Back from the rehabilitation trust. It runs its own fitting clinics, lends legs to its patients and pays for every repair.

**What they need:** a complete above-knee prosthetic leg, socket to foot, with a microprocessor-controlled hydraulic knee. Patients must walk down stairs foot over foot with the knee yielding slowly under full weight, and swing the shin freely on the flat. We plan 5,000 a year.

**Targets**
- Wearers up to 136 kg, with the structure tested to ISO 10328 for that weight.
- Knee bends at least 110°, for sitting and kneeling.
- 42 hours of use on one charge.
- Complete leg 4.2 kg at most.
- No wider than 90 mm at the knee, to go under trousers.
- If the power or the electronics fail, the knee must resist bending, yet still let the leg straighten.
- Outdoor use from -10 to 40 °C, in rain and splashes. No bathing.

**What it must fit**
- Their stock of modular adapters: 34 mm tube; 17 mm pyramids on domes of 25 mm radius, gripped by four M8 set screws; four M6 on a 36 mm square at the socket. The clinic must be able to tilt socket and foot at least 6° each way.
- First patient: right leg, knee centre 490 mm above the floor, 260 mm foot. His limb is held flexed, so the socket's lower end sits 44 mm in front of the knee adapter and leans back 6°.

**Repairs:** clinic benches have hand tools only. They want to change a battery without taking the leg apart, and to swap worn units rather than send legs away.

**Price:** 3,500 euros a leg, ex works, socket included.

**Our side:** machining, sheet and wire work, plastics and rubber moulding, printing, heat treatment, finishing and electronics assembly, with outside foundries, forges and extruders. Laminating would have to be bought in.

---

**What 136 kg does to a leg**

The wearer weighs 136 × 9.81 = 1,334 N. For the forefoot test I take 1,600 N, a fifth more. The foot touches down about 133 mm ahead of the shin, so the ankle sees 1,600 × 0.133 = 213 N·m. Stairs ask about 0.85 N·m per kilogram of the knee, or 116 N·m. I size the brake for 120.

The 42 hours settle how the valves work. A 2,000 mAh cell allows 2,000 / 42 = 48 mA on average, so nothing may draw current merely to hold a position.

**The brake**

A vane damper round the knee axis would be compact, but its vane has straight edges and corners to seal at high pressure. A round piston takes stock rings that a clinic's supplier can replace. I choose a linear damper, hinged low in the shin, with its rod on a fork behind the knee.

The eye sits 26.5 mm behind and 19 mm above the axis, the lower pivot 174 mm below it. The lever is 23.7 mm straight and 22.2 mm at 90°, and larger in between. A 22 mm bore at 150 bar pushes with 380 mm² × 15 MPa = 5.7 kN, so the knee resists at least 126 N·m up to 90°. Beyond that the lever shrinks: at 110° it is 10.7 mm, which leaves 61 N·m. A sitting wearer shares his weight with the chair. One who kneels does not, so the moment for kneeling stays open and has to be worked out.

The cylinder is 7075, sawn from an extrusion whose section already includes the valve block. The barrel's thinnest wall under pressure, 1.6 mm at the gland's end, sees 15 × 15.2 / 1.6 = 142 MPa. The piston runs in a separate hard-anodised sleeve, and the gap round the sleeve leads oil from the upper chamber to the block without a long drilling. As the rod enters it displaces 4.2 ml, which moves a sprung 28 mm compensator piston by 6.8 mm. Another 1.5 mm above it and 3.7 mm below allow for cold and hot oil.

**Valves that hold themselves**

Solenoids would eat the current budget. I use two rotary spools, one for bending and one for straightening, each turned by a stock miniature gear motor. Opposed windows and a ring groove balance the oil pressure, so a motor works only against seal friction, which I estimate at 10 N·mm. It is rated at 30 and peaks at 55. Seal and gearbox then hold the setting. At 600°/s the full 110° takes about 0.2 s.

For power failure, a return spring would load the motor in every swing. Instead a 220 mF capacitor on the servo board drives the bending valve shut. Even at half speed the move needs roughly 0.13 A for 0.4 s, about 50 mC, and the capacitor gives 220 mC per volt of droop. The straightening valve stays where it was. Shut, it would keep the leg from straightening, so its spool's screw moves between two pins. One stops it at 70°, well before 102°, where its notches close; the other stops it 23° the other way round, where its windows would close at 59°. At 70° the notches still open about 0.32 mm². There 5 N·m on the longest lever, 32.6 mm, puts 5 bar on the piston's 302 mm² and drives the oil out at about 20 m/s. The rod then moves at 0.32 × 20,000 / 302 = 21 mm/s, and the knee straightens at about 37°/s.

**The knee axis, and the battery inside it**

A cell in the shin would need a sealed door in a loaded wall. The knee axle can be hollow: 25 mm outside and 19.5 mm inside, it takes an 18.6 mm cell. A soft cap at each end peels off for a battery change. The 7075 head turns on two sealed needle bearings, which share the damper's 5.7 kN. A polyurethane bumper stops the straight knee, and a nylon pad stops it at 125°.

**One shell for the shin**

The frame ties knee axis, damper pivot and tube together. Bought-in laminate would be lighter, but it adds hand work and separate metal inserts 5,000 times a year. Milling would start from a billet of about 5 kg. At 3,500 euros for the whole leg I take a gravity die casting in A356-T6, with 2.8 mm walls, a sand core and both axes bored in one set-up. Casting also gives me bosses, stop ledge, ribs and tube clamp in one piece.

To stay well within 90 mm of width, I leave about 15 mm inside the walls on each side of the 34 mm damper. The 30 × 60 mm main board therefore stands upright against the left wall in its own cover. A slider riding on a cam of the head carries a magnet past it to give the knee angle. Strain gauges on the tube give the ankle moment.

The tube is 34 × 2.5 mm in 7075: 213 N·m on 1,816 mm³ is 117 MPa.

**Foot and socket**

Carbon leaves would bend further and weigh less. The price decides again: both leaves are laser-cut spring steel, bent and hardened. The forefoot leaf is 8 mm thick and 40 mm wide at the instep. There 1,600 N × 156 mm on 427 mm³ gives 585 MPa, about what such a spring endures. The toe's split starts 75 mm down the slope, where 1,600 N × 32 mm on 260 mm³ gives 197 MPa. Started 20 mm further back, it would give 342 MPa, and the notch would bring that to the limit too. At the two bolt holes for the heel leaf, 1,600 N × 76 mm on 329 mm³ gives 370 MPa, and there the notch does bring it to the limit. The instep bends only 3° on the heel and 4° on the toe. A foam wedge fills the gap between the leaves, and a silicone shell covers the foot.

Every socket is a single piece for one limb, so a mould makes no sense. The outer one is printed in PA12, the inner one drawn in LDPE over the cast. Just above the outer socket's solid end, 1,600 N × 110 mm would put 13 MPa on a 3.5 mm wall, about what printed PA12 endures. The wall is therefore about 5 mm there, save at the valve's flat, and sees about 9 MPa. A 12 mm offset plate bridges the 44 mm back to the knee's adapter. Between the two, 1,600 N × 121 mm on 1,152 mm³ gives 168 MPa, more than 7075 endures even before the holes are counted. The anchor between plate and socket is 7075: at the root of its post, 1,600 N × 98 mm on 2,127 mm³ gives 74 MPa, and the notch makes that about 126. 6061 endures about 97 MPa, 7075 about 159.

**Leads**

No lead crosses the knee. The battery lead runs round the axle's end and through the left boss. The ten-core servo lead has a loop, because the damper rocks by about 11°. The main board's plugs have 3, 4, 5 and 10 poles, so none can be swapped.

**Putting it together, and taking it apart**

The foot is built first, then the tube with its receiver and gauges. The damper is assembled with its valves, filled under vacuum and given its servo unit, then pinned to the head. Both drop into the frame together, and the lower pin and the axle go in from the side. The knee is clamped to the tube by two screws, and the socket goes on last. A clinic swaps damper and head as one unit by the reverse route.

**Check against the brief**

- 136 kg to ISO 10328: missed until five places are stronger, then to be tested. The forefoot leaf sits at about its fatigue limit at the instep and at the bolt holes for the heel leaf, and the heel leaf and the ankle pyramid's neck are close behind. The offset plate is past its limit and must be thicker. Thicker leaves, their bolts and their fit in the shell are to be worked out, and a stronger steel for the pyramid, though thicker leaves stiffen the foot further.
- Stairs: not shown yet. Up to 90° the brake gives at least 126 N·m, under a tenth more than an estimated 116, so the real moment must be measured and, if it is higher, the bore enlarged. In stance the knee should yield about 70°/s under 60 N·m; its rate under full weight is to be tested. Free swing is to be tested. The spring that helps the leg straighten gives only 5 to 29 N, and a stronger one that lasts has no room under the piston, so one outside the damper is to be worked out.
- Bend of 110°: met, 125°. The brake's moment for kneeling is still to be worked out.
- 42 hours: missed by an aged or cold cell, to be tested with a new one. An estimated 45 mA gives 44 hours from a new cell; a cell that has lost a tenth of its charge to age or cold falls short. The electronics must sleep more, averaging 1,600 / 42 = 38 mA for a cell at four fifths.
- 4.2 kg: to be weighed. The budget is 3.4 kg, but the metal frame and leaves may bring it to about 3.9, and thicker leaves and a second bending valve to about 4.0, too near the limit for an estimate, so every piece's mass must first be taken from the model.
- 90 mm at the knee: met, 77.6 mm over the caps.
- Failure of power or electronics: straightening is met by calculation, as its valve can't be caught shut. Resistance to bending is to be tested for the supply and the controller; it is missed for a failed valve motor or servo board, where the controller can only warn. A second bending valve in series, with its own motor run from the main board, must then close; room and price are to be worked out.
- Cold, heat and rain: the oil has its room, since about 36 ml shrinks by 0.8 ml from 20 to -10 °C and the compensator can give 0.9; sealing is to be tested.
- Adapters and first patient's sizes: met. Each joint tilts 7° either way from square; this patient's socket already uses 6° of that, and can lean back only 1° more.
- Battery change and unit swap with hand tools: met for the battery, which comes out of the axle once both caps are peeled off; the swap is to be tried on a clinic's bench.
- 3,500 euros: not costed yet, which has to be done before release. The cast frame, steel leaves, extruded cylinder section and stock motors serve it.

The stiff foot is the price of steel leaves, and wearers will notice it.

The second bending valve, the outside spring, the stronger leaves, pyramid and offset plate and the longer sleep aren't in the model that follows yet. The valve and the weak places must be put right before any patient walks on the leg, and the running time before release.

design.py (build123d, millimetres) builds the pieces and their assembly, and ends with product, the parts list, where each made piece names the folder of its shop programs. Part 1 of 4:

FILE: design.py
"""Right above-knee prosthesis with a microprocessor-controlled hydraulic knee. x is forward, y the wearer's left, z up."""
import math
from collections import namedtuple
from functools import cache

from build123d import *


# A drilled hole: its mouth, direction, diameter and full-diameter depth; its thread, whether it is reamed, and its countersink.
Drilling = namedtuple("Drilling", "at along d depth tap tap_depth pitch reamed sink", defaults=(0, 0, 0, False, 0))
UP, DOWN, FORE, AFT, LEFT, RIGHT = (0, 0, 1), (0, 0, -1), (1, 0, 0), (-1, 0, 0), (0, 1, 0), (0, -1, 0)
SIDES = (1, -1)
STANDING, HANGING = (Align.CENTER, Align.CENTER, Align.MIN), (Align.CENTER, Align.CENTER, Align.MAX)
DRILL_POINT = 118
RUNNING = 0.04  # play of a machined running fit, on the diameter
BOND = 0.1  # bond line
DRAFT, CAST_DRAFT = 0.6, 3
SHUT_OFF = 3  # lean of the faces where the halves of a mould shut on each other
SLIT = 1.5

# ---- Main sizes
KNEE_Z = 490
KNEE_RANGE = 125
ANKLE_Z = 105  # centre of the foot pyramid's dome
DOME_ABOVE_KNEE = 12  # centre of the knee pyramid's dome
SYSTEM_HEIGHT = 196  # from that centre to the tube's stop
TUBE_STOP = DOME_ABOVE_KNEE - SYSTEM_HEIGHT
ALIGNMENT = 7  # tilt of a receiver on its pyramid, each way
SOCKET_TILT = 6
TOE_OUT = 7
WEARER_KG = 136

# ---- Pyramid and receivers of the modular prosthetic system; heights from the dome's centre
DOME_R, DOME_D, DOME_BASE = 25, 40, 11.5
DOME_RIM = math.sqrt(DOME_R ** 2 - (DOME_D / 2) ** 2)
PYRAMID_W, PYRAMID_NECK, PYRAMID_TOP, PYRAMID_CORNERS, FLANK = 17, 22.3, 34.5, 20, 14
PYRAMID_ROOT = 3  # the radius in which each flank ends, below its screw's tip
SEAT_L, SEAT_W, SEAT_CORNER, SEAT_HOLE, SEAT_SPOT, DOME_HOLLOW, DOME_HOLLOW_H = 38, 50, 6.5, 5.3, 12.5, 24, 3  # the pyramid's flange
SEAT_SCREWS = [(i * (SEAT_L / 2 - SEAT_CORNER), j * (SEAT_W / 2 - SEAT_CORNER)) for i in SIDES for j in SIDES]
M3_SINK, M5_SINK, M6_SINK, M8_SINK = 6.72, 11.2, 13.44, 17.92  # heads to ISO 10642
RELIEF, COARSE_RELIEF = 2, 2.5  # lengths of the run-outs behind threads
RECEIVER_RELIEF, ROD_RELIEF, EYE_RELIEF = 33.7, 6.2, 4.6  # and their diameters
RECEIVER_D, RECEIVER_BORE, RECEIVER_FOOT, RECEIVER_RING = 43, 28, 18.5, 35
RECEIVER_WAIST, RECEIVER_SHOULDER = 36, 63
RECEIVER_THREAD, RECEIVER_PITCH = 36, 1.5  # M36 x 1.5 socket adapter thread
TUBE_SEAT, SPIGOT_L, SPIGOT_BORE, SPIGOT_THROAT, SPIGOT_FILLET = 41, 34, 25, 16, 1.5
CROSS_PIN_D, CROSS_PIN_L, CROSS_PIN_Z = 4, 32, 22  # through tube and spigot, where bending is least
GRIP_Z, GRIP_D, SHORT_GRIP_L, GRIP_L, LONG_GRIP_L = 29.3, 8, 12, 16, 18  # the four alignment screws
ANKLE_FREE, SOCKET_FREE, GRIP_OUT = 3.5 * 360, 6 * 360, 16 * 360  # how far they back out to free each pyramid, and to leave their threads
GRIP_R = PYRAMID_W / 2 - (PYRAMID_TOP - GRIP_Z) * math.tan(math.radians(FLANK))
GRIP_PLACES = [Rot(0, 0, 90 * k) * Pos(GRIP_R, 0, GRIP_Z) * Rot(0, 90 + FLANK, 0) for k in range(4)]
GRIP_RUN = (RECEIVER_D / 2 - GRIP_R) / math.cos(math.radians(FLANK))
RECEIVER_HOLES = [Drilling(Plane(p).offset(GRIP_RUN + 1.5).origin, -Plane(p).z_dir, 6.8, 15, GRIP_D, 13) for p in GRIP_PLACES]

# ---- Socket; heights from the knee pyramid's centre
PLATE_T, PLATE_W, PLATE_CORNER, PLATE_WINDOW = 12, 48, 8, 24
SOCKET_OFFSET = 44
LUG_W, PLATE_LUG, PLATE_FILLET, PINCH_X = 20, -35, 5.5, -30
LUG_BEVEL = 3  # clears the servo case at full flexion
FOUR_HOLE = 36  # four-hole socket face, M6 on a 36 square
FOUR_HOLES = [(i * FOUR_HOLE / 2, j * FOUR_HOLE / 2) for i in SIDES for j in SIDES]
ANCHOR_Z = RECEIVER_SHOULDER + PLATE_T
ANCHOR_H, ANCHOR_CORNERS = 10, 62
POST_D, POST_TOP, POST_ROOT, ANCHOR_HOLLOW, ANCHOR_HOLLOW_H = 30, 38, 2, 20, 15  # the anchor's post, through the socket's solid end
END_PLATE_D, END_PLATE_T, END_PLATE_HOLE = 50, 5, 8.5  # holds that end down from inside
ANCHOR_HOLES = [Drilling((x, y, 0), UP, 5, ANCHOR_H + 4, 6, ANCHOR_H + 2) for x, y in FOUR_HOLES]
SOCKET_WALL, SOCKET_PLAY, INNER_WALL, INNER_BRIM = 3.5, 0.4, 2.4, 2
SOCKET_FLOOR = ANCHOR_Z + POST_TOP + END_PLATE_T
# A row of a sculpted form: level, back, front, right, left, widest line, fullness behind and in front of it.
SOCKET_ROWS = [(ANCHOR_Z + ANCHOR_H, 22, 66, -22, 22, 44, 2, 2), (94, 18, 69, -26, 26, 43, 2, 2), (106, 8, 71, -32, 32, 40, 2, 2),
               (135, -11, 75, -43, 43, 32, 2, 2),
               (195, -35, 78, -56, 56, 22, 2.1, 2.1), (258, -56, 80, -66, 66, 12, 2.1, 2.1), (320, -76, 82, -76, 75, 3, 2.1, 2.1),
               (348, -88, 84, -82, 81, -2, 2.1, 2.1), (378, -98, 91, -86, 87, -4, 2.1, 2.1), (432, -102, 102, -89, 93, -1, 2.1, 2.1)]
SOCKET_SWELL = {106: 2, 135: 2, 195: 0.5}  # the outer socket's wall is thicker just above its solid end
SOCKET_OUTSIDE = [(r[0], r[1] - s, r[2] + s, r[3] - s, r[4] + s, *r[5:]) for r in SOCKET_ROWS for s in [SOCKET_SWELL.get(r[0], 0)]]
BRIM_PLACE = Pos(-5, 0, 378) * Rot(0, 0, 22) * Rot(-13, 0, 0)  # the brim falls toward the groin
BRIM = [(-130, -70), (-102, -26), (-90, 5), (-70, 21), (-40, 21), (-10, 3), (16, -19), (45, -24), (70, -15), (90, -4), (130, 0)]
VALVE_PLACE = Pos(31, 0, 142) * Rot(0, 0, 65) * Pos(41.5, 0, 0) * Rot(0, 103, 0)  # a flat, low on the inner front
VALVE_THREAD, VALVE_PITCH, VALVE_FLANGE, VALVE_SEAT_D, VALVE_SEAT_GRIP, VALVE_SEAT_T, VALVE_SEAL = 20, 1.5, 30, 23, 0.2, 2.5, (24, 1.5)
VALVE_GRIP, VALVE_OUT = SOCKET_WALL + SOCKET_PLAY + INNER_WALL, 6 * 360
VALVE_HOLE = [Drilling(Plane(VALVE_PLACE).offset(-SOCKET_WALL).origin, -Plane(VALVE_PLACE).z_dir, VALVE_SEAT_D, 5)]

# ---- Sensor tube
TUBE_D, TUBE_WALL, TUBE_LEAD_IN = 34, 2.5, 1.4  # 34 mm modular tube
TUBE_BORE = TUBE_D - 2 * TUBE_WALL
TUBE_Z = ANKLE_Z + TUBE_SEAT
TUBE_L = KNEE_Z + TUBE_STOP - TUBE_Z
TICKS, TICK_FIRST, TICK_PITCH, TICK_W, TICK_DEPTH = 10, 62, 5, 1, 0.2  # height scale
GAUGE_Z, GAUGE_W, GAUGE_H, GAUGE_T = 41, 7, 9, 0.3
TUBE_HOLES = [*[Drilling((0, s * TUBE_D / 2, GAUGE_Z), (0, -s, 0), 4.5, 4) for s in SIDES],  # the leads' ways, where bending is least
              Drilling((0, TUBE_D / 2, CROSS_PIN_Z), RIGHT, CROSS_PIN_D, TUBE_D + 1, reamed=True)]
SPIGOT_HOLES = [Drilling((0, TUBE_BORE / 2, TUBE_SEAT + CROSS_PIN_Z), RIGHT, CROSS_PIN_D, TUBE_BORE + 1, reamed=True)]
HOUSING_H, HOUSING_TOP_D, HOUSING_WALL = 50, 40.5, 1.5
COUPLING_D, COUPLING_L, COUPLING_Z, BUNG_T, BUNG_SQUEEZE = 8, 28, 90, 10, 0.6

# ---- Knee head and axis
HEAD_W, HEAD_TOP = 50, DOME_ABOVE_KNEE + DOME_BASE
BARREL_R, CAM_CENTRE, CAM_R = 19.3, (-3.2, 3), 23  # the barrel's rear is off centre, and is the angle sensor's cam
NOSE_X, NOSE_Z, NOSE_R, NOSE_SIDE, HEAD_FILLET = 32, -3, 34, 24, 3.5
EYE_X, EYE_Z, EYE_W, EYE_R, EYE_NECK = -26.5, 19, 10, 8, 10  # the damper's dead centre lies beyond the flexion stop
FORK_R, FORK_W, FORK_GAP, FORK_HEEL = 7.5, 28, EYE_W + 0.2, (-30, 8.5)
ROD_ROOM = 17.3  # the floor of the fork's slot, from the axis
EYE_PIN, PIVOT_PIN, PIVOT_PIN_L, BUSH_WALL, PRESS = 8, 10, 53, 1, 0.02
AXLE_D, AXLE_BORE, AXLE_L, LOCK_Y = 25, 19.5, 64, 29
BEARING_D, BEARING_L, BEARING_LIP, NEEDLE_D, NEEDLES = 32, 16, 3, 2.5, 26  # HK2516-2RS
BEARING_SEAT, EYE_PIN_SEAT = BEARING_D - 2 * PRESS, EYE_PIN - PRESS  # R6 and R7, as in light metal
THRUST_D, THRUST_T, THRUST_SINK, THRUST_PLAY = 36, 1.5, 1, 0.2  # the washers lie captive in the head's sides
THRUST_SEAT = HEAD_W / 2 - THRUST_SINK
CAP_D, CAP_TAIL, CAP_TAIL_W, CAP_TAIL_DROP, CAP_WALL = 36, 26, 11, 20, 1.5
CAP_SEAT, CAP_BARB, CAP_SLIT, CAP_TONGUES = 32, 0.3, 6, 6
CAP_CATCH = CAP_SEAT + 2 * CAP_BARB + 0.2
CELL_D, CELL_L, CELL_PAD_D, CELL_PAD_T, CELL_PAD_SQUEEZE = 18.6, 50, 6.6, 3, 0.8  # 18500 cell
HEAD_HOLES = [Drilling((x, y, HEAD_TOP), DOWN, 4.2, 9.1, 5, 7.8) for x, y in SEAT_SCREWS]
AXLE_HOLES = [Drilling((0, -AXLE_D / 2, s * LOCK_Y), LEFT, 3.2, 4) for s in SIDES]

# ---- Frame; from the knee axis
FRAME_WALL = 2.8
FRAME_END = -230
FRAME_ROWS = [(FRAME_END, -24, 21.5, -21.5, 21.5, 0, 2.2, 2), (-200, -35, 23, -23, 23, 0, 2.4, 2), (-174, -46, 27, -28, 28, -3, 2.7, 2.2),
              (-145, -55, 31, -32, 32, -7, 2.8, 2.3), (-112, -62, 34, -34, 34, -8, 2.8, 2.4), (-60, -66, 36, -35, 35, -6, 3, 2.5),
              (-20, -67, 37, -35.5, 35.5, -4, 3, 2.6), (28, -68, 37.6, -36.1, 36.1, -4, 3, 2.6)]
FRAME_RIM = [(45, 8), (25, 18), (0, 23), (-19, 20), (-28, 8), (-24, -16), (-21, -42), (-30, -72), (-50, -100), (-72, -120)]
CHEEK_Y, BOSS_Y = 36.6, THRUST_SEAT + THRUST_T + THRUST_PLAY / 2
PIVOT_Z, PIVOT_Y, PIVOT_BOSS_Y, PIVOT_INSERT_D, PIVOT_FLANGE, FLANGE_T = -174, 29.6, 18.5, 16, 20, 1.2  # the damper's lower pivot
PIVOT_PLAY = 0.5  # end play of the damper's sawn base between the inserts
# A pair of bosses: height, bore, diameter, inner and outer face.
Boss = namedtuple("Boss", "z bore d inner outer")
AXLE_BOSS, PIVOT_BOSS = Boss(0, AXLE_D, 38, BOSS_Y, CHEEK_Y), Boss(PIVOT_Z, PIVOT_INSERT_D, 22, PIVOT_BOSS_Y, PIVOT_Y)
LEDGE_BACK, LEDGE_TOP, LEDGE_T, LEDGE_ROOT = 23.2, -5, 7, 12  # the extension stop; the nose meets metal 3.6 degrees past straight
BUMPER_X, BUMPER_W, BUMPER_L, BUMPER_SINK, BUMPER_SQUEEZE = 28.2, 7, 34, 2.5, 0.3
STOP_W, STOP_H, STOP_T = 26, 8, 3.5  # the hard pad that the fork's heel meets at full flexion
STOP_SEAT = Vector(FORK_HEEL).rotate(Axis.Z, KNEE_RANGE) + (FORK_R + STOP_T, 0)
BRACE_Y, BRACE_T, BRACE_FOOT = 9, 3.5, -52  # two ribs under the ledge carry that pad
COLLAR_D, COLLAR_FOOT, COLLAR_TOP, COLLAR_BORE, EYE_ROOM = 41, -191, -180, 28, 21  # steadies and stops the tube's end
NOTCH_X, NOTCH_Z, CLAMP_TOP, CLAMP_LUG = -18, -206, -203, -29  # the tube clamp and its lugs
CLAMP_SCREWS, NOTCH_R = [(-23, -224), (-23, -213)], 5  # tightened to 3 N m; their lugs run up into the rear wall
SLIT_END = Drilling((-44, 0, -185), FORE, 5.5, 9)  # the clamp's slit ends in a hole in that wall, and drains the frame
PAD_X, PAD_Z, PAD_W, PAD_H = 25, -66, 16, 20  # anti-rattle pad
PORT_PLACE = Pos(37, 0, -25) * Rot(0, 90, 0)  # socket for charging and tuning, in the front wall
PORT_D, PORT_L, PORT_BORE, PORT_FACE, PORT_FLANGE, PORT_TAB, TETHER_L, TETHER_PEG = 7, 6, 4.5, 11, 1.5, 12, 16, 2.5
LEAD_WAY = Rot(0, 50, 0) * Pos(0, AXLE_L / 2 + 2, 1 - CAP_SEAT / 2) * Rot(135, 0, 0)  # from the left cap's seat into the frame; the battery's plug passes
LEAD_WAY_D, LEAD_BUSH_AT, LEAD_BUSH_L = 5.5, 1.5, 5
LOCK_Z = 20  # the axle's two screws
FRAME_HOLES = [*[Drilling((0, s * LOCK_Y, LOCK_Z), DOWN, 2.5, 11, 3, 9) for s in SIDES], Drilling(Plane(LEAD_WAY).offset(-2).origin, Plane(LEAD_WAY).z_dir, LEAD_WAY_D, 13),
               *[Drilling((PORT_PLACE * Pos(x, 0)).position, AFT, d, 4) for x, d in ((0, PORT_D), (TETHER_L, TETHER_PEG))]]

# ---- Damper; heights from its lower pivot, along the rod
DAMPER_L = math.hypot(EYE_X, EYE_Z - PIVOT_Z)
DAMPER_LEAN = math.degrees(math.atan2(-EYE_X, EYE_Z - PIVOT_Z))
STROKE = DAMPER_L + PIVOT_Z + math.hypot(EYE_X, EYE_Z)
BORE, ROD_D, ROD_WAY, OIL_BAR = 22, 10, 10.1, 150  # the pressure brakes 120 N m from straight to 90 degrees
CYLINDER_D, BARREL_D, CYLINDER_FOOT, CYLINDER_TOP = 34, 33.6, 8.5, 125
BARREL_WAIST, WAIST_FOOT, WAIST_TOP = 31, 58.5, 112
END_THREAD, END_PITCH, END_SEAL, END_SEAL_L, END_L, END_RELIEF, END_FLANGE = 30, 1, 30.4, 4.2, 10, 1.5, 2.5  # the gland's seat
END_GROOVE, END_GROOVE_L, END_GROOVE_Z = 28, 2, CYLINDER_TOP - 2.4  # closed, and below the lead-in
COMPENSATOR_BORE, COMPENSATOR_STOP, OIL_ROOM_D, OIL_ROOM_TOP, CHAMBER_FLOOR = 28, 29, 24, 31, 35
SLEEVE_D, SLEEVE_WAIST, SLEEVE_FOOT, SLEEVE_LAND, SLEEVE_TOP = 27, 24.6, 41.5, 3, CYLINDER_TOP - END_L
PISTON_TOP, PISTON_H, PISTON_BAND, PISTON_SPIGOT, PISTON_SPIGOT_H, RING_GROOVE_L = 113, 9, 5.8, 16.5, 4, 2.6
PISTON_SEAL_Z = PISTON_TOP - PISTON_H + PISTON_BAND / 2
PISTON_GROOVE, PISTON_GROOVE_L, SLIDE_RING_BORE, SLIDE_RING_L = 17.1, 2.2, 20.1, 2  # a stock piston seal: a PTFE slide ring over an O-ring
ROD_STUD, ROD_STUD_L, EYE_STUD, EYE_STUD_L = 8, 12, 6, 10
ROD_L = DAMPER_L - EYE_NECK - PISTON_TOP
GLAND_BOSS, GLAND_TOP, GUIDE_L, ROD_GROOVE, ROD_SEAL_Z, WIPER_D, WIPER_H = 19, 129.5, 6, 13.3, 123.3, 14, 2.6
BACK_UP_T, BACK_UP_Z = 1, ROD_SEAL_Z + RING_GROOVE_L / 2  # a ring on the rod seal's air side shuts the gap round the rod
SCARF, SCARF_GAP = 30, 0.05  # its slanted cut
GLAND_FLANGE = CYLINDER_TOP + 0.2  # stands off the barrel, so that the gland clamps the sleeve
BASE_D, BASE_T, BASE_EYE_R, BASE_PILOT, BASE_BUSH_L, BASE_PITCH, BASE_EAR, WELL_D, WELL_FLOOR = 46, 4, 8.5, 1, 10, 25, 3.3, 20, 8
BASE_SCREWS = [(i * BASE_PITCH / 2, j * BASE_PITCH / 2) for i in SIDES for j in SIDES]
BASE_HOLES = [Drilling((0, CYLINDER_D / 2, 0), RIGHT, PIVOT_PIN + 2 * BUSH_WALL, CYLINDER_D + 2, reamed=True),
              *[Drilling((x, y, CYLINDER_FOOT), DOWN, 3.4, BASE_T + 1) for x, y in BASE_SCREWS],
              Drilling((WELL_D / 2 - 0.4, 0, CYLINDER_FOOT - BASE_T), UP, 1.5, BASE_T + BASE_PILOT + 1)]  # vents the compensator's back
# The compensator stands where oil at 20 C puts it; its stops leave room for -15 to 110 C
COMPENSATOR_TOP, COMPENSATOR_H, COMPENSATOR_ROOF, COMPENSATOR_GROOVE, COMPENSATOR_SEAL_Z = 27.5, 7.5, 1.5, 24.6, 22.7
COMPENSATOR_SEAT = COMPENSATOR_TOP - COMPENSATOR_ROOF
COMPENSATOR_TRAVEL = STROKE * (ROD_D / COMPENSATOR_BORE) ** 2
BLOCK_BACK, BLOCK_FOOT, BLOCK_TOP, BLOCK_CORNER = -36, 22.5, 56.5, 3
GALLERY_Z, RISER_X, GALLERY_D, PASSAGE_D = 28.5, -18.5, 4.2, 3.6
PORTS = [(1, 38.5), (-1, 46)]  # side and height: flexion from the lower chamber, extension from the gap round the sleeve
# A spool is hollow. A ring groove takes the port's pressure to its far side as well, and its windows and notches come in opposed pairs,
# so that the oil presses it neither aside nor round. A drain groove keeps the pressure from its seal.
SPOOL_X, SPOOL_Y, SPOOL_D, SPOOL_PLAY, SPOOL_FOOT, SPOOL_TOP = -26, 8, 8, 0.016, 32.5, 69.8
SPOOL_CORE, SPOOL_WINDOW, WINDOWS, BALANCE_D, BALANCE_L = 4, 3.4, (37, 47.5), 6, 4.5
METER_W, METER_REACH, METER_OFFSET = 0.5, 72, 0.6  # the notches' floor is an off-centre arc, 0.01 deeper each degree
DRAIN_D, DRAIN_Z, DRAIN_L, SPOOL_NECK, SPOOL_GROOVE_L, SPOOL_SEAL_Z, SPOOL_SCREW_Z, SPOOL_SCREW_L = 7, 50.8, 1.5, 5.1, 2, 53.6, 65, 6
KEEPER_T, KEEPER_W, KEEPER_FRONT, KEEPER_PLAY, KEEPER_HOLE = 1, 30, -19, 0.1, 2.7  # its slots hold both spools by their necks
KEEPER_PIN_SLOT = 2.6  # along the line of both rear stop pins
KEEPER_TOP = BLOCK_TOP + KEEPER_T
SPOOL_GROOVES = [(BALANCE_D, sum(WINDOWS) / 2, BALANCE_L), (DRAIN_D, DRAIN_Z, DRAIN_L), (SPOOL_NECK, SPOOL_SEAL_Z, SPOOL_GROOVE_L),
                 (SPOOL_NECK, BLOCK_TOP + KEEPER_T / 2, KEEPER_T + KEEPER_PLAY)]
# The windows close at 59 degrees and the notches at 102; in stance the knee yields 70 degrees a second under 60 N m
VALVE_TURN, STANCE_SETTING, CUSHION_SETTING = 110, 85, 62
STOP_PIN_D, STOP_PIN_L, STOP_PIN_R, STOP_PIN_FOOT = 2, 14, 6.3, 52.3  # the spools' screws meet them, which zeroes the valves' sensors
STOP_ANGLE = math.degrees(math.asin((STOP_PIN_D + 3) / 2 / STOP_PIN_R))  # between a screw and the pin that it meets
SCREW_TURN = Rot(0, 0, -VALVE_TURN - STOP_ANGLE)
# The extension spool sits half a turn round: its screw moves between two pins, which never let it shut
EXTENSION_STOPS = [VALVE_TURN + 2 * STOP_ANGLE - 180, 70]
EXTENSION_PIN = Vector(SPOOL_X, -SPOOL_Y) + Vector(STOP_PIN_R, 0).rotate(Axis.Z, EXTENSION_STOPS[1] - VALVE_TURN)
STOP_PINS = [*[(SPOOL_X - STOP_PIN_R, s * SPOOL_Y) for s in SIDES], (EXTENSION_PIN.X, EXTENSION_PIN.Y)]
CHECK_D, CHECK_DEPTH, CHECK_SEAT, BALL_D = 5, 12, 3, 4
CHECK_EDGE = CYLINDER_D / 2 - CHECK_DEPTH - (CHECK_D - CHECK_SEAT) / 2 / math.tan(math.radians(DRILL_POINT / 2))
BALL_Y = CHECK_EDGE + math.sqrt(BALL_D ** 2 - CHECK_SEAT ** 2) / 2
PLUG_SCREW_L, PLUG_SEAL_T = 6, 1.5
HOLDER_SCREW_X, PEG_X, PEG_D = -32.5, -21.3, 2
SEALED_HOLES = [*[Drilling((RISER_X, s * CYLINDER_D / 2, z), (0, -s, 0), CHECK_D, CHECK_DEPTH, 6, 6.1) for s, z in PORTS],  # check valves
                *[Drilling((BLOCK_BACK, s * SPOOL_Y, z), FORE, 5, 16, 6, 6.1) for s, z in PORTS],  # ports, across the spools' bores
                Drilling((BLOCK_BACK, 0, GALLERY_Z), FORE, 5, 8, 6, 6.1)]  # the filling port
GALLERIES = [Drilling((SPOOL_X, CYLINDER_D / 2, GALLERY_Z), RIGHT, GALLERY_D, 27, 5, 5.2),  # joins the feet of both valves, at the compensator's pressure
             Drilling((RISER_X, 0, CYLINDER_FOOT), UP, GALLERY_D, 39.5, 5, 6)]  # up to the check valves
PROBE_HOLE = Drilling((BLOCK_BACK, 11.5, 52.5), FORE, 2.5, 4)  # for the oil's thermistor
CYLINDER_HOLES = [*SEALED_HOLES, *GALLERIES, PROBE_HOLE,
                  Drilling((BLOCK_BACK, 0, GALLERY_Z), FORE, GALLERY_D, 25),  # on to the compensator
                  *[Drilling((BLOCK_BACK, s * SPOOL_Y, z), FORE, PASSAGE_D, 32) for s, z in PORTS],  # on to the chambers
                  *[Drilling((RISER_X, s * CYLINDER_D / 2, z), (0, -s, 0), CHECK_SEAT, CYLINDER_D / 2 - 0.5) for s, z in PORTS],
                  *[Drilling((SPOOL_X, s * SPOOL_Y, BLOCK_TOP), DOWN, SPOOL_D, BLOCK_TOP - SPOOL_FOOT + 2.5, reamed=True, sink=9) for s in SIDES],
                  *[Drilling((x, y, BLOCK_TOP), DOWN, STOP_PIN_D, BLOCK_TOP - STOP_PIN_FOOT, reamed=True) for x, y in STOP_PINS],
                  *[Drilling((x, y, CYLINDER_FOOT), UP, 2.5, 10.5, 3, 9) for x, y in BASE_SCREWS],
                  *[Drilling((x, 0, BLOCK_TOP), DOWN, 2.05, 7.5, 2.5, 6) for x in (HOLDER_SCREW_X, SPOOL_X)]]
SLEEVE_HOLES = [Drilling((-SLEEVE_D / 2 * x, -SLEEVE_D / 2 * y, SLEEVE_TOP - 4.2), (x, y, 0), 3, SLEEVE_D + 1)
                for x, y, _ in (Vector(1, 0).rotate(Axis.Z, 60 * k) for k in range(3))]
GLAND_HOLES = [Drilling((s * 12, 0, CYLINDER_TOP + END_FLANGE), DOWN, 2.5, 2) for s in SIDES]  # for a pin spanner
SPOOL_SCREW = SCREW_TURN * Pos(0, 0, SPOOL_SCREW_Z) * Rot(0, -90, 0)
SPOOL_HOLES = [*[Drilling((-SPOOL_D / 2, 0, z), FORE, SPOOL_WINDOW, SPOOL_D + 1) for z in WINDOWS], Drilling((-DRAIN_D / 2, 0, DRAIN_Z), FORE, 1, SPOOL_D),
               Drilling(Plane(SPOOL_SCREW).offset(SPOOL_D / 2).origin, -Plane(SPOOL_SCREW).z_dir, 2.5, SPOOL_D + 3, 3, SPOOL_D + 1)]
# A coil spring: wire, outside diameter, active coils, free and fitted length.
Coil = namedtuple("Coil", "wire outer coils free fitted")
EXTENSION_SPRING = Coil(1.25, 21.2, 7, 80, PISTON_TOP - PISTON_H - CHAMBER_FLOOR)  # 5 N with the knee straight, 29 N fully bent
COMPENSATOR_SPRING = Coil(1.4, 19, 2.5, 28, COMPENSATOR_SEAT - WELL_FLOOR)  # 0.4 bar on the oil
CHECK_SPRING = Coil(0.2, 3.6, 7, 6.5, 5.58)  # the ball lifts at 0.08 bar
SLIDER_SPRING = Coil(0.3, 3, 18, 23, 18)

# ---- Servo unit, on the damper's valve block
MOTOR_W, MOTOR_T, GEARBOX_L, MOTOR_L, TERMINAL_L, TERMINAL_X = 12, 10, 9, 24, 3, 4  # N20 gear motor
SHAFT_D, SHAFT_HOLE, SHAFT_FLAT, SHAFT_L, MOTOR_BOSS = 3, 3.1, 1, 10, 4
RING_D, RING_T, RING_Z = 12, 3, 66.7  # valve magnet
HOLDER_Z, HOLDER_T, HOLDER_FRONT, HOLDER_BACK, HOLDER_W = SPOOL_TOP + 0.2, 1.5, -19.5, -36.2, 30.6  # its front leaves room for the gate's vestige
MOTOR_Z = HOLDER_Z + HOLDER_T
CASE_FRONT, CASE_BACK, CASE_TOP, CASE_WALL, CASE_LEAN, CASE_CORNER = -17.3, -42.5, 100.5, 1.5, 4, 6
CASE_SHOULDER, CASE_SLOPE = 91.5, 40  # clears the offset plate at full flexion
BARB_W, BARB_Y, WINDOW_PLAY = 5, 16.1, 0.2  # the case snaps onto two barbs of the holder
BOARD_T, SERVO_BOARD_W, SERVO_BOARD_H, SERVO_BOARD_Z = 1, 26, 32, 74
RESERVE_L, RESERVE_W, RESERVE_T = 21, 14, 2.2  # the supercapacitor that shuts the flexion valve when the supply fails
RESERVE_TAB, RESERVE_RISE = (1.8, 1.4, 0.15), 12  # it lies on the board's back, so high that the holder's screw backs out under it

# ---- Main electronics, inside the frame's left wall; from the knee axis
COVER_Y, COVER_Z, COVER_W, COVER_H, COVER_WALL = 19, -66, 34, 64, 1.5
COVER_SCREWS = [(10, 33.8, -31), (-12, 33.9, -101)]  # their heads, sunk in the frame's wall
EAR_D, EAR_INSERT, EAR_SINK = 8, 4, 3.4
COVER_HOLES = [Drilling((x, y + 1, z), RIGHT, 3.4, 7, sink=M3_SINK + 2) for x, y, z in COVER_SCREWS]
BOARD_LIFT, MAIN_BOARD_W, MAIN_BOARD_H, RIB_T = 4.6, 30, 60, 1.1
SLIDER_W, SLIDER_T, SLIDER_L, FEELER_W, FEELER_L, SLIDER_PLAY = 6, 3, 35, 4, 17, 0.08
SLIDER_TOP = CAM_CENTRE[1] - math.sqrt((CAM_R + FEELER_W / 2) ** 2 - CAM_CENTRE[0] ** 2) + FEELER_W / 2
SLIDER_MAGNET, MAGNET_D, MAGNET_T, MAGNET_GRIP, SLIDER_TRAVEL = 26, 4, 2, 0.1, 8.5
LID_W, LID_L, LID_T = 16, 37, 0.75  # it leaves the foot of the slider's channel open as a drain
PLUG_H, PLUG_L, PLUG_PROUD = 2.9, 6.5, 2  # JST SH, 1 mm pitch
# A plug on the main board: poles, its mouth's place on the board's edge, and the way that it faces. No two have the same number of poles.
MAIN_PLUGS = {"battery": (3, (MAIN_BOARD_W / 2, 20), 0), "charger": (4, (-6, -MAIN_BOARD_H / 2), -90),
              "sensor": (5, (3.5, -MAIN_BOARD_H / 2), -90), "servo": (10, (MAIN_BOARD_W / 2, -17), 0)}  # none faces up
SERVO_CORES = "VBAT GND HALL_F FLEX1 FLEX2 TEMP WAKE EXT1 EXT2 HALL_E"
BEEPER_AT, BEEPER_D, BEEPER_T = (-8.5, -5), 9, 2.5
VIBRATOR_AT, VIBRATOR_D, VIBRATOR_T = (9.5, 0), 10, 2.7
LEAD_PITCH, LEAD_RUN = 2.5, 9  # their solder pads
PROBE_PADS, MOTOR_PADS = (-10, -13.5), (11.7, 6)  # the thermistor's and the motors', on the servo board

# ---- Foot; x from the shin's axis. Its rows run from heel to toe: x, sole, top, inner side, outer side, widest line, fullness below and above.
FOOT_PLANE = Plane(origin=(0, 0, 0), x_dir=UP, z_dir=FORE)
FOOT_ROWS = [(-66, 22, 32, -3, 3, 27, 2, 2), (-64, 13, 46, -10, 10, 26, 2.1, 2), (-58, 5, 72, -18, 18, 24, 2.3, 2.1), (-48, 0, 104, -25, 25, 22, 2.6, 2.4),
             (-30, -2, 126, -30, 30, 20, 2.8, 2.8), (0, 0, 124, -32, 32, 18, 3, 2.8), (25, 2, 102, -34, 34, 17, 3, 2.4), (45, 2, 79, -35, 37, 16, 3.2, 2.2),
             (80, 1, 57, -38, 43, 14, 3.4, 2.1), (115, -2, 41, -43, 47, 13, 3.6, 2.2), (135, -2, 33, -45, 45, 12, 3.6, 2.5), (152, -1, 27, -44, 35, 12, 3.4, 2.8),
             (165, 2, 22, -39, 17, 12, 3, 2.8), (173, 9, 15, -28, 0, 12, 2, 2)]
TOES = [(194, 28, 11.5, 0), (190, 8, 9.5, 1), (182, -9, 9, 0), (172, -24, 8.5, -2), (159, -36, 8, -4)]  # tip, radius, splay
TOE_L, TOE_DROOP, NAIL_SLOPE, NAIL_DEPTH = 44, 3, 10, 1
SHELL_TOP, SHELL_WALL, SOCK_T = 82, 2.2, 0.8
CUFF_ROWS = [(72, -44, 23, -23, 23, -9, 2.6, 2.4), (82, -44, 23.5, -25.5, 25.5, -9, 3, 2.8), (96, -43, 24.5, -28, 28, -8, 3.4, 3.4),
             (116, -37, 25, -28, 28, -6, 3.6, 3.8), (140, -27, 25, -27, 27, -2, 2.6, 2.6)]
CUFF_TOP, CUFF_SLANT = 123, 20
SOLE_PAD, SOLE_PADS = 6, [(-70, -20, 44), (112, 152, 56)]  # the shell is thicker under both leaves: from, to, width
INSOLE = SOLE_PAD + SOCK_T
ANKLE_TOP, ANKLE_H, ANKLE_SLANT = ANKLE_Z + DOME_BASE, 30, 28
ANKLE_BOLT_Y, ANKLE_BOLT_DROP, ANKLE_BOLT_HOLE, ANKLE_HOLLOW = 9, 10, 8.5, (6, 14, 24)  # the hollow's middle, length and width
ANKLE_HOLES = [*[Drilling((x, y, 0), DOWN, 4.2, 9.1, 5, 7.8) for x, y in SEAT_SCREWS],
               *[Drilling((-SEAT_L / 2, s * ANKLE_BOLT_Y, -ANKLE_BOLT_DROP), FORE, 6.8, 16, 8, 14) for s in SIDES]]
LEAF_T, LEAF_W, LEAF_R, LEAF_SLOPE, ROCKER_R, TURN_UP = 8, 40, 48, 13, 64, 15  # both leaves roll on a curve that ends turned up
ANKLE_BOLT_PLACES = [Pos(-SEAT_L / 2 - LEAF_T, s * ANKLE_BOLT_Y, ANKLE_TOP - ANKLE_BOLT_DROP) * Rot(0, -90, 0) for s in SIDES]
BALL_W, TOE_CORNER, TOE_SLIT, TOE_SLIT_START = 50, 8, 24, 75
HEEL_T, HEEL_W, HEEL_LAP, HEEL_START, HEEL_R, HEEL_SLOPE, HEEL_CORNER = 5, 36, 40, 51, 40, 32, 12
HEEL_ARCH_W = 54  # the heel leaf is widest where it leaves the forefoot leaf
HEEL_BOLTS, LEAF_HOLE = [(42, s * 10) for s in SIDES], 6.6  # along the forefoot's slope, and across
CUSHION_W, CUSHION_WRAP, CUSHION_TOP = 20, 18, 60
TOE_LEDGE, HEEL_LEDGE, LEDGE_W = 7, 6, 6  # the shell's ledges over the ends of both leaves
TOE_KEY = (126, 142, 14)  # its key in the split toe: from, to, top
TOE_ROOM = 160  # the toes are solid from here on
HEEL_FLEX, TOE_FLEX = 3, 4  # the instep's bend with the wearer's weight on the heel and on the toe


def bent(radius, thickness, angle):
    """From the start of a leaf's bend to its end."""
    return Pos(0, 0, radius + thickness) * Rot(0, -angle, 0) * Pos(0, 0, -radius - thickness)


def slope_length(height, radius, angle):
    """The straight that brings a leaf down from a height, so that the curve after it rests on the insole."""
    return (height - INSOLE - radius * (1 - math.cos(math.radians(angle)))) / math.sin(math.radians(angle))


INSTEP = Vector(LEAF_R - SEAT_L / 2, ANKLE_TOP - ANKLE_H)  # centre of the forefoot leaf's bend
SLOPE_START = INSTEP + Vector(0, -LEAF_R - LEAF_T).rotate(Axis.Z, -LEAF_SLOPE)
SLOPE_L = slope_length(SLOPE_START.Y, ROCKER_R + LEAF_T, LEAF_SLOPE)
SLOPE = Pos(SLOPE_START.X, 0, SLOPE_START.Y) * Rot(0, LEAF_SLOPE, 0)  # the underside of the forefoot's slope
TOE_TIP = Pos(SLOPE_L, 0, 0) * bent(ROCKER_R, LEAF_T, LEAF_SLOPE + TURN_UP)
HEEL = SLOPE * Pos(HEEL_START, 0, 0) * Rot(0, 180, 0)
HEEL_BEND = LEAF_SLOPE + HEEL_SLOPE
HEEL_ARM = Pos(HEEL_LAP, 0, 0) * bent(HEEL_R, HEEL_T, HEEL_BEND)
HEEL_ARM_L = slope_length((HEEL * HEEL_ARM * Pos(0, 0, HEEL_T)).position.Z, HEEL_R + HEEL_T, HEEL_SLOPE)
LANDING = HEEL_ARM * Pos(HEEL_ARM_L, 0, HEEL_T) * Rot(180, 0, 0)
HEEL_TIP = LANDING * bent(HEEL_R, HEEL_T, HEEL_SLOPE + TURN_UP)
FLEX_ROOT = Pos(-(SEAT_L + LEAF_T) / 2, 0, INSTEP.Y)


# ---------------------------------------------------------------- Sketches and cutters that several pieces use

def half_section(*corners):
    """Half the section of a round piece about z, from corners (diameter, height) or (diameter, height, chamfer)."""
    points, outline = [Vector(c[0] / 2, c[1]) for c in corners], []
    for k, (corner, point) in enumerate(zip(corners, points)):
        neighbours = (points[k - 1], points[(k + 1) % len(points)])
        outline += [point + (n - point).normalized() * corner[2] for n in neighbours] if len(corner) > 2 else [point]
    with BuildSketch(Plane.XZ) as sketch:
        with BuildLine():
            Polyline(*outline, close=True)
        make_face()
    return sketch.sketch


def groove(d, root, middle, width):
    """The four corners of a groove in the diameter d, rising if the width is positive."""
    return (d, middle - width / 2), (root, middle - width / 2), (root, middle + width / 2), (d, middle + width / 2)


def drills(holes):
    """What drill, countersink and tap take out."""
    cutters = []
    for hole in holes:
        mouth = hole.tap or hole.d
        corners = [(hole.sink, -0.5), (hole.sink, 0), (mouth, (hole.sink - mouth) / 2)] if hole.sink else [(mouth, -0.5)]
        if hole.tap:
            corners += [(hole.tap, hole.tap_depth), (hole.d, hole.tap_depth)]
        with BuildPart() as cutter:
            revolve(half_section((0, -0.5), *corners, (hole.d, hole.depth), (0, hole.depth + point_length(hole.d))))
        cutters.append(Plane(hole.at, z_dir=hole.along) * cutter.part)
    return cutters


def point_length(d):
    return d / 2 / math.tan(math.radians(DRILL_POINT / 2))


def pinch_holes(places):
    """M5 across a slit lug: clear on the left, tapped on the right."""
    return [hole for x, z in places for hole in (Drilling((x, LUG_W / 2, z), RIGHT, 5.5, LUG_W / 2), Drilling((x, -LUG_W / 2, z), LEFT, 4.2, 14, 5, 12))]


def section(level, x0, x1, y0, y1, widest, full0, full1):
    """One smooth outline of a sculpted form. A fullness of 2 is an ellipse, 4 is nearly square."""
    points, count = [], 24
    for k in range(count):
        angle = (k + 0.5) * math.tau / count
        c, s = -math.cos(angle), -math.sin(angle)
        reach, full = (x1 - widest, full1) if c > 0 else (widest - x0, full0)
        r = (abs(c) ** full + abs(s) ** full) ** (-1 / full)
        points.append(Vector(widest + r * c * reach, (y0 + y1 + r * s * (y1 - y0)) / 2, level))
    return Face(Wire([Edge.make_spline(points, periodic=True, parameters=list(range(count + 1)))]))


def even(rows, count):
    """Rows at even steps, on curves that pass through the given ones and never overshoot them."""
    steps = [math.hypot(b[0] - a[0], max(abs(v - u) for u, v in zip(a[1:5], b[1:5]))) for a, b in zip(rows, rows[1:])]
    rates = [[(v - u) / h for u, v in zip(a, b)] for a, b, h in zip(rows, rows[1:], steps)]
    slopes = [rates[0], *([2 * p * q / (p + q) if p * q > 0 else 0 for p, q in zip(a, b)] for a, b in zip(rates, rates[1:])), rates[-1]]
    for i in range(count):
        s, k = i * sum(steps) / (count - 1), 0
        while k < len(steps) - 1 and s > steps[k]:
            s, k = s - steps[k], k + 1
        t, h = s / steps[k], steps[k]
        yield [(1 + 2 * t) * (1 - t) ** 2 * a + t * (1 - t) ** 2 * h * p + t * t * (3 - 2 * t) * b + t * t * (t - 1) * h * q
               for a, b, p, q in zip(rows[k], rows[k + 1], slopes[k], slopes[k + 1])]


def sections(rows, inset=0, count=50):
    """The outlines of a sculpted form, or of the surface that lies inset inside it."""
    rows = list(even(rows, count))
    rows = [(r[0], *(r[i] + (inset if i % 2 else -inset) * math.hypot(1, (b[i] - a[i]) / (b[0] - a[0])) for i in range(1, 5)), *r[5:])
            for a, r, b in zip(rows[:1] + rows, rows, rows[1:] + rows[-1:])]
    return [section(*r) for r in rows if r[1] + 2 < r[5] < r[2] - 2 and r[3] + 4 < r[4]]


@cache
def socket_form(inset=0):
    with BuildPart() as form:
        loft(sections(SOCKET_ROWS if inset else SOCKET_OUTSIDE, inset, 32))
    return form.part


@cache
def frame_form(inset=0):
    with BuildPart() as form:
        loft(sections(FRAME_ROWS, inset))
    return form.part


@cache
def foot_form(inset=0):
    """The foot without its toes, flat at the sole and at the ankle."""
    with BuildPart() as form:
        loft([FOOT_PLANE * outline for outline in sections(FOOT_ROWS, inset, 30)])
        split(bisect_by=Plane.XY.offset(inset))
        split(bisect_by=Plane.XY.offset(SHELL_TOP - inset), keep=Keep.BOTTOM)
    return form.part


@cache
def cuff_form(inset=0):
    with BuildPart() as form:
        loft(sections(CUFF_ROWS, inset, 8))
    return form.part


# ---------------------------------------------------------------- Socket and adapters

def above_brim(rise=0):
    with BuildSketch(Plane(Pos(0, 0, rise) * BRIM_PLACE * Plane.XZ.location)) as sketch:
        with BuildLine():
            Spline(*BRIM)
            Polyline(BRIM[-1], (BRIM[-1][0], 150), (BRIM[0][0], 150), BRIM[0])
        make_face()
    return sketch.sketch


def socket_fill(inset, floor):
    """The socket's form from a flat floor upward, with the flat for the valve."""
    with BuildPart() as fill:
        add(socket_form(inset))
        split(bisect_by=Plane.XY.offset(floor))
        split(bisect_by=Plane(VALVE_PLACE).offset(-inset), keep=Keep.BOTTOM)
    return fill.part


def make_outer_socket():
    bore, root, well = POST_D + 3 * BOND, POST_D + 2 * POST_ROOT + 3 * BOND, END_PLATE_D + 3 * BOND
    with BuildPart() as socket:
        add(socket_fill(0, ANCHOR_Z))
        add(socket_fill(SOCKET_WALL, SOCKET_FLOOR), mode=Mode.SUBTRACT)
        extrude(above_brim(), 200, both=True, mode=Mode.SUBTRACT)
        revolve(Pos(SOCKET_OFFSET, 0, ANCHOR_Z) * half_section((0, ANCHOR_H), (root, ANCHOR_H), (bore, ANCHOR_H + POST_ROOT), (bore, POST_TOP), (well, POST_TOP),
                                                               (well, POST_TOP + END_PLATE_T), (0, POST_TOP + END_PLATE_T)),
                Axis((SOCKET_OFFSET, 0, 0), UP), mode=Mode.SUBTRACT)
        with Locations(VALVE_PLACE):
            Hole(VALVE_THREAD / 2 + 0.25, VALVE_GRIP)
    return socket.part

def make_inner_socket():
    with BuildPart() as socket:
        add(socket_fill(SOCKET_WALL + SOCKET_PLAY, SOCKET_FLOOR))
        fillet(socket.faces().sort_by(Axis.Z)[0].edges(), INNER_WALL)
        add(socket_fill(SOCKET_WALL + SOCKET_PLAY + INNER_WALL, SOCKET_FLOOR + INNER_WALL), mode=Mode.SUBTRACT)
        extrude(above_brim(INNER_BRIM), 200, both=True, mode=Mode.SUBTRACT)
        add(drills(VALVE_HOLE), mode=Mode.SUBTRACT)
    return socket.part


def make_suction_valve():
    end = -VALVE_GRIP - VALVE_SEAT_T
    with BuildPart() as valve:
        revolve(half_section((0, end), (VALVE_THREAD, end, 0.5), (VALVE_THREAD, 0), (VALVE_FLANGE, 0), (VALVE_FLANGE, 4, 1), (18, 4), (18, 7, 0.8), (10, 7), (10, 11, 1), (0, 11)))
        with PolarLocations(VALVE_FLANGE / 2 + 1, 12):
            Hole(2)  # flutes for the fingers
    return valve.part


def make_valve_seat():
    """Stays in the inner socket, flush with its outside."""
    end, face, (bore, cord) = -VALVE_GRIP - VALVE_SEAT_T, -VALVE_GRIP, VALVE_SEAL
    floor, rim, neck = face - 0.8 * cord, bore + 2.6 * cord, VALVE_SEAT_D + VALVE_SEAT_GRIP
    with BuildPart() as seat:
        revolve(half_section((VALVE_THREAD, end), (VALVE_FLANGE, end, 1), (VALVE_FLANGE, face), (rim, face), (rim, floor), (bore, floor), (bore, face), (neck, face),
                             (neck, face + INNER_WALL, 0.3), (VALVE_THREAD, face + INNER_WALL)))
    return seat.part


def anchor_blank():
    with BuildPart() as blank:
        revolve(half_section((0, 0), (ANCHOR_CORNERS, 0, 0.5), (ANCHOR_CORNERS, ANCHOR_H, 1), (POST_D, ANCHOR_H), (POST_D, POST_TOP, 0.5), (0, POST_TOP)))
        fillet(blank.edges().filter_by(GeomType.CIRCLE).sort_by_distance((POST_D / 2, 0, ANCHOR_H))[0], POST_ROOT)
        add(drills([Drilling((0, 0, 0), UP, ANCHOR_HOLLOW, ANCHOR_HOLLOW_H)]), mode=Mode.SUBTRACT)
        Hole(4)  # M8
    return blank.part


def make_socket_anchor():
    with BuildPart() as anchor:
        add(anchor_blank())
        Box(PLATE_W, PLATE_W, POST_TOP, align=STANDING, mode=Mode.INTERSECT)
        add(drills(ANCHOR_HOLES), mode=Mode.SUBTRACT)
    return anchor.part


def make_end_plate():
    with BuildPart() as plate:
        revolve(half_section((END_PLATE_HOLE, 0), (END_PLATE_D, 0, 0.4), (END_PLATE_D, END_PLATE_T, 0.4), (END_PLATE_HOLE, END_PLATE_T, (M8_SINK - END_PLATE_HOLE) / 2)))
    return plate.part


def plate_outline():
    with BuildSketch() as sketch:
        Rectangle(SOCKET_OFFSET + PLATE_W / 2, PLATE_W, align=(Align.MIN, Align.CENTER))
        fillet(sketch.vertices().group_by(Axis.X)[-1], PLATE_CORNER)
        Circle(PLATE_W / 2)
        Rectangle(-PLATE_LUG, LUG_W, align=(Align.MAX, Align.CENTER))
        fillet(sketch.vertices().group_by(Axis.X)[1], PLATE_FILLET)
        fillet(sketch.vertices().group_by(Axis.X)[0], 0.6)
    return sketch.sketch


def make_offset_plate():
    with BuildPart() as plate:
        extrude(plate_outline(), PLATE_T)
        split(bisect_by=Plane((PLATE_LUG + LUG_BEVEL, 0, 0), z_dir=(1, 0, 1)))
        Hole(RECEIVER_THREAD / 2)
        with Locations((SOCKET_OFFSET, 0)):
            Hole(PLATE_WINDOW / 2)
        with Locations(Pos(SOCKET_OFFSET, 0) * Rot(180, 0, 0)), Locations(*FOUR_HOLES):
            CounterSinkHole(LEAF_HOLE / 2, M6_SINK / 2, counter_sink_angle=90)
        Box(-PLATE_LUG, SLIT, PLATE_T, align=(Align.MAX, Align.CENTER, Align.MIN), mode=Mode.SUBTRACT)
        add(drills(pinch_holes([(PINCH_X, PLATE_T / 2)])), mode=Mode.SUBTRACT)
    return plate.part


def make_socket_receiver():
    root, run_out = RECEIVER_RELIEF, RECEIVER_SHOULDER + COARSE_RELIEF
    with BuildPart() as receiver:
        revolve(half_section((RECEIVER_BORE, RECEIVER_FOOT), (RECEIVER_D, RECEIVER_FOOT, 2), (RECEIVER_D, RECEIVER_RING), (RECEIVER_WAIST, RECEIVER_RING + 7),
                             (RECEIVER_WAIST, RECEIVER_SHOULDER - 10), (RECEIVER_D, RECEIVER_SHOULDER - 3), (RECEIVER_D, RECEIVER_SHOULDER, 0.4), (root, RECEIVER_SHOULDER),
                             (root, run_out), (RECEIVER_THREAD, run_out), (RECEIVER_THREAD, ANCHOR_Z, 1), (RECEIVER_BORE, ANCHOR_Z, 0.5)))
        Sphere(DOME_R, mode=Mode.SUBTRACT)
        add(drills(RECEIVER_HOLES), mode=Mode.SUBTRACT)
    return receiver.part


def make_ankle_receiver():
    spigot, top = TUBE_BORE - BOND, TUBE_SEAT + SPIGOT_L
    with BuildPart() as receiver:
        revolve(half_section((RECEIVER_BORE, RECEIVER_FOOT), (RECEIVER_D, RECEIVER_FOOT, 2), (RECEIVER_D, TUBE_SEAT, 0.4), (spigot, TUBE_SEAT), (spigot, top, 0.8),
                             (SPIGOT_BORE, top), (SPIGOT_THROAT, TUBE_SEAT + 5), (SPIGOT_THROAT, PYRAMID_TOP + 3), (RECEIVER_BORE, PYRAMID_TOP + 1)))
        fillet(receiver.edges().filter_by(GeomType.CIRCLE).sort_by_distance((spigot / 2, 0, TUBE_SEAT))[0], SPIGOT_FILLET)
        Sphere(DOME_R, mode=Mode.SUBTRACT)
        add(drills(RECEIVER_HOLES + SPIGOT_HOLES), mode=Mode.SUBTRACT)
    return receiver.part


def seat_outline():
    with BuildSketch() as sketch:
        RectangleRounded(SEAT_L, SEAT_W, SEAT_CORNER)
    return sketch.sketch


def pyramid_blank():
    corners = math.ceil(2 * (math.hypot(*SEAT_SCREWS[0]) + SEAT_CORNER))
    with BuildPart() as blank:
        Sphere(DOME_R)
        split(bisect_by=Plane.XY.offset(DOME_RIM))
        revolve(half_section((0, DOME_BASE), (corners, DOME_BASE), (corners, DOME_RIM), (PYRAMID_CORNERS, DOME_RIM), (PYRAMID_CORNERS, PYRAMID_TOP, 0.8), (0, PYRAMID_TOP)))
        add(drills([Drilling((0, 0, DOME_BASE), UP, DOME_HOLLOW, DOME_HOLLOW_H)]), mode=Mode.SUBTRACT)
    return blank.part


def flank_section():
    """What is cut away beside one flank."""
    neck = PYRAMID_W / 2 - (PYRAMID_TOP - PYRAMID_NECK) * math.tan(math.radians(FLANK))
    with BuildSketch() as sketch:
        Polygon((neck, PYRAMID_NECK), (PYRAMID_W, PYRAMID_NECK), (PYRAMID_W, PYRAMID_TOP), (PYRAMID_W / 2, PYRAMID_TOP), align=None)
        fillet(sketch.vertices().sort_by(Axis.X)[0], PYRAMID_ROOT)
    return sketch.sketch


def make_pyramid():
    with BuildPart() as pyramid:
        add(pyramid_blank())
        with BuildSketch(*[Plane.XZ.rotated((0, 0, 90 * k)) for k in range(4)]):
            add(flank_section())
        extrude(amount=PYRAMID_W, both=True, mode=Mode.SUBTRACT)
        extrude(seat_outline(), PYRAMID_TOP, mode=Mode.INTERSECT)
        with Locations(*[(x, y, DOME_RIM) for x, y in SEAT_SCREWS]):
            Cylinder(SEAT_SPOT / 2, DOME_R, align=STANDING, mode=Mode.SUBTRACT)
            CounterSinkHole(SEAT_HOLE / 2, M5_SINK / 2, counter_sink_angle=90)
    return pyramid.part


# ---------------------------------------------------------------- Knee head and axis

def head_outline(fork):
    """The head seen from the side, with or without the fork for the rod eye."""
    cam, back, eye, heel = Vector(CAM_CENTRE), Vector(-SEAT_L / 2, HEAD_TOP), Vector(EYE_X, EYE_Z), Vector(FORK_HEEL)
    cam_end = cam + (back - cam).normalized().rotate(Axis.Z, math.degrees(math.acos(CAM_R / (back - cam).length))) * CAM_R
    with BuildSketch() as sketch:
        with Locations(cam):
            Circle(CAM_R)
        split(bisect_by=Plane.XZ.offset(-HEAD_TOP))
        Circle(BARREL_R)
        with BuildLine():
            RadiusArc((NOSE_X, NOSE_Z), (SEAT_L / 2, HEAD_TOP), -NOSE_R)
            Polyline((SEAT_L / 2, HEAD_TOP), back, eye if fork else cam_end, (0, NOSE_Z), (NOSE_X, NOSE_Z))
        make_face()
        corners = [(BARREL_R, NOSE_Z, 0)]
        if fork:
            SlotCenterPoint((eye + heel) / 2, eye, 2 * FORK_R)
            corners += [(cam.X - CAM_R, heel.Y - FORK_R, 0)]
        fillet([sketch.vertices().sort_by_distance(corner)[0] for corner in corners], HEAD_FILLET)
        if fork:  # the blend from the pyramid's seat up to the fork
            rise = HEAD_TOP + HEAD_FILLET - EYE_Z
            blend = eye + (math.sqrt((FORK_R + HEAD_FILLET) ** 2 - rise ** 2), rise)
            Polygon(eye, (blend.X, EYE_Z), blend, align=None)
            with Locations(blend):
                Circle(HEAD_FILLET, mode=Mode.SUBTRACT)
    return sketch.sketch


def fork_floor():
    """The floor of the fork's slot, from the top down: upright before the eye, then along the rod."""
    lean, x = math.radians(DAMPER_LEAN), EYE_X + EYE_R + 0.5
    bend = Vector(x, (-x - ROD_ROOM / math.cos(lean)) / math.tan(lean))
    return [Vector(x, HEAD_TOP + FORK_R), bend, bend + Vector(0, -HEAD_TOP).rotate(Axis.Z, DAMPER_LEAN)]


def head_plan():
    """The head seen from above: its nose is rounded like the frame."""
    back = FORK_HEEL[0] - FORK_R - 1
    with BuildSketch() as sketch:
        with BuildLine():
            ThreePointArc((NOSE_SIDE, -HEAD_W / 2), (NOSE_X + 1, 0), (NOSE_SIDE, HEAD_W / 2))
            Polyline((NOSE_SIDE, HEAD_W / 2), (back, HEAD_W / 2), (back, -HEAD_W / 2), (NOSE_SIDE, -HEAD_W / 2))
        make_face()
    return sketch.sketch


def make_knee_head():
    floor = fork_floor()
    with BuildPart() as head:
        extrude(Plane.XZ * head_outline(fork=False), HEAD_W / 2, both=True)
        extrude(Plane.XZ * head_outline(fork=True), FORK_W / 2, both=True)
        extrude(head_plan(), HEAD_W, both=True, mode=Mode.INTERSECT)
        with BuildSketch(Plane.XZ):
            Polygon(*[(p.X, p.Y) for p in floor], (-HEAD_W, floor[-1].Y), (-HEAD_W, floor[0].Y), align=None)
        extrude(amount=FORK_GAP / 2, both=True, mode=Mode.SUBTRACT)
        with Locations(Plane.XZ.offset(THRUST_SEAT), Plane.ZX.offset(THRUST_SEAT)):
            Cylinder((THRUST_D + THRUST_PLAY) / 2, THRUST_SINK, align=STANDING, mode=Mode.SUBTRACT)
            CounterSinkHole(BEARING_SEAT / 2, BEARING_D / 2 + 0.3, counter_sink_angle=90)
        with Locations(Plane.XZ), Locations((EYE_X, EYE_Z)):
            Hole(EYE_PIN_SEAT / 2)
        add(drills(HEAD_HOLES), mode=Mode.SUBTRACT)
    return head.part


def make_axle():
    d, end = AXLE_D - 0.01, AXLE_L / 2  # h6 under the needles
    with BuildPart() as axle:
        revolve(half_section((AXLE_BORE, -end, 0.4), (d, -end, 0.5), (d, end, 0.5), (AXLE_BORE, end, 0.4)))
        add(drills(AXLE_HOLES), mode=Mode.SUBTRACT)
    return axle.part


def make_axis_cap():
    skirt, barb, tip = CAP_SEAT - 0.1, CAP_SEAT + 2 * CAP_BARB, AXLE_L / 2 + 0.3 - CHEEK_Y
    stem = CELL_L / 2 + CELL_PAD_T - CELL_PAD_SQUEEZE - CHEEK_Y
    with BuildPart() as cap:
        revolve(half_section((skirt - 2.4, 0), (skirt - 2.2, tip), (skirt - 0.3, tip), (barb, tip + 1.3), (skirt, tip + 1.7), (skirt, 0)))  # snap tongues
        with BuildSketch(), PolarLocations(CAP_SEAT / 2, CAP_TONGUES):
            Rectangle(CAP_SLIT, CAP_SLIT)
        extrude(amount=tip, taper=-2, mode=Mode.SUBTRACT)
        with BuildSketch(Plane.XZ):
            with BuildLine():
                Polyline((0, CAP_WALL + 0.7), (0, 0), (CAP_D / 2, 0), (CAP_D / 2 - 0.4, 1))
                TangentArc((0, CAP_WALL + 0.7), (CAP_D / 2 - 0.4, 1), tangent=(1, 0))
            make_face()
        revolve()
        with BuildSketch():  # the tail, by which it is peeled off
            SlotOverall(CAP_TAIL, CAP_TAIL_W, align=(Align.MIN, Align.CENTER))
        extrude(amount=CAP_WALL + 0.3, taper=10)
        revolve(half_section((3.6, 0), (4, stem), (6, stem), (6.4, 0)))  # bears on the battery
    return cap.part


def make_battery_pad():
    with BuildPart() as pad:
        Cylinder(CELL_PAD_D / 2, CELL_PAD_T, align=STANDING)
    return pad.part


def make_bumper():
    with BuildPart() as bumper:
        with BuildSketch() as waist:
            SlotOverall(BUMPER_L + 0.3, BUMPER_W + 0.3, rotation=90)
        extrude(waist.sketch, -BUMPER_SINK, taper=1)
        extrude(waist.sketch, NOSE_Z - LEDGE_TOP + BUMPER_SQUEEZE, taper=5)
    return bumper.part


def make_flexion_stop():
    with BuildPart() as stop:
        with BuildSketch():
            RectangleRounded(STOP_H, STOP_W, 1)
        extrude(amount=STOP_T, taper=DRAFT)
    return stop.part


def make_port_cover():
    """A plug with a pull tab, on a tether whose peg stays in the frame."""
    with BuildPart() as cover:
        revolve(half_section((0, -2.5), (PORT_BORE + 0.3, -2.5, 0.4), (PORT_BORE + 0.4, 0), (PORT_FACE, 0), (PORT_FACE - 0.4, 2.2, 0.7), (0, 2.2)))
        with BuildSketch():
            SlotOverall(PORT_TAB, 7, align=(Align.MAX, Align.CENTER))
            SlotOverall(TETHER_L + 2, 4, align=(Align.MIN, Align.CENTER))
        extrude(amount=1.2, taper=5)
        with Locations((TETHER_L, 0)):
            Cone(TETHER_PEG / 2 + 0.1, TETHER_PEG / 2 + 0.2, PORT_FLANGE + FRAME_WALL, align=HANGING)
    return cover.part


# ---------------------------------------------------------------- Frame and sensor tube

def frame_openings():
    """Seen from the side: all above the rim."""
    with BuildSketch(Plane.XZ) as sketch:
        with BuildLine():
            Spline(*FRAME_RIM)
            Polyline(FRAME_RIM[-1], (FRAME_RIM[-1][0], 40), (FRAME_RIM[0][0], 40), FRAME_RIM[0])
        make_face()
    return sketch.sketch


def facing_out(y, z):
    return [Plane((0, s * y, z), x_dir=FORE, z_dir=(0, s, 0)) for s in SIDES]


def frame_outside(stock=0):
    with BuildPart() as outside:
        add(frame_form())
        for boss in (AXLE_BOSS, PIVOT_BOSS):
            with Locations(*facing_out(boss.outer + stock, boss.z)):
                Cone(boss.d / 2 + 3.5, (boss.d - stock) / 2, 7 + stock, align=HANGING)
        extrude(frame_openings(), 50, both=True, mode=Mode.SUBTRACT)
        with BuildSketch(*[Plane.XZ.offset(s * LUG_W) for s in SIDES]), Locations((NOTCH_X, NOTCH_Z)):  # a notch on each side of the clamp's lugs
            RectangleRounded(40, 40, NOTCH_R, align=Align.MAX)
        extrude(amount=LUG_W / 2, both=True, mode=Mode.SUBTRACT)
        with BuildSketch(Plane.XZ), Locations((CLAMP_LUG, FRAME_END)):
            Rectangle(-CLAMP_LUG, NOTCH_Z - FRAME_END + 1, align=Align.MIN)
        extrude(amount=LUG_W / 2, both=True, taper=CAST_DRAFT)
    return outside.part
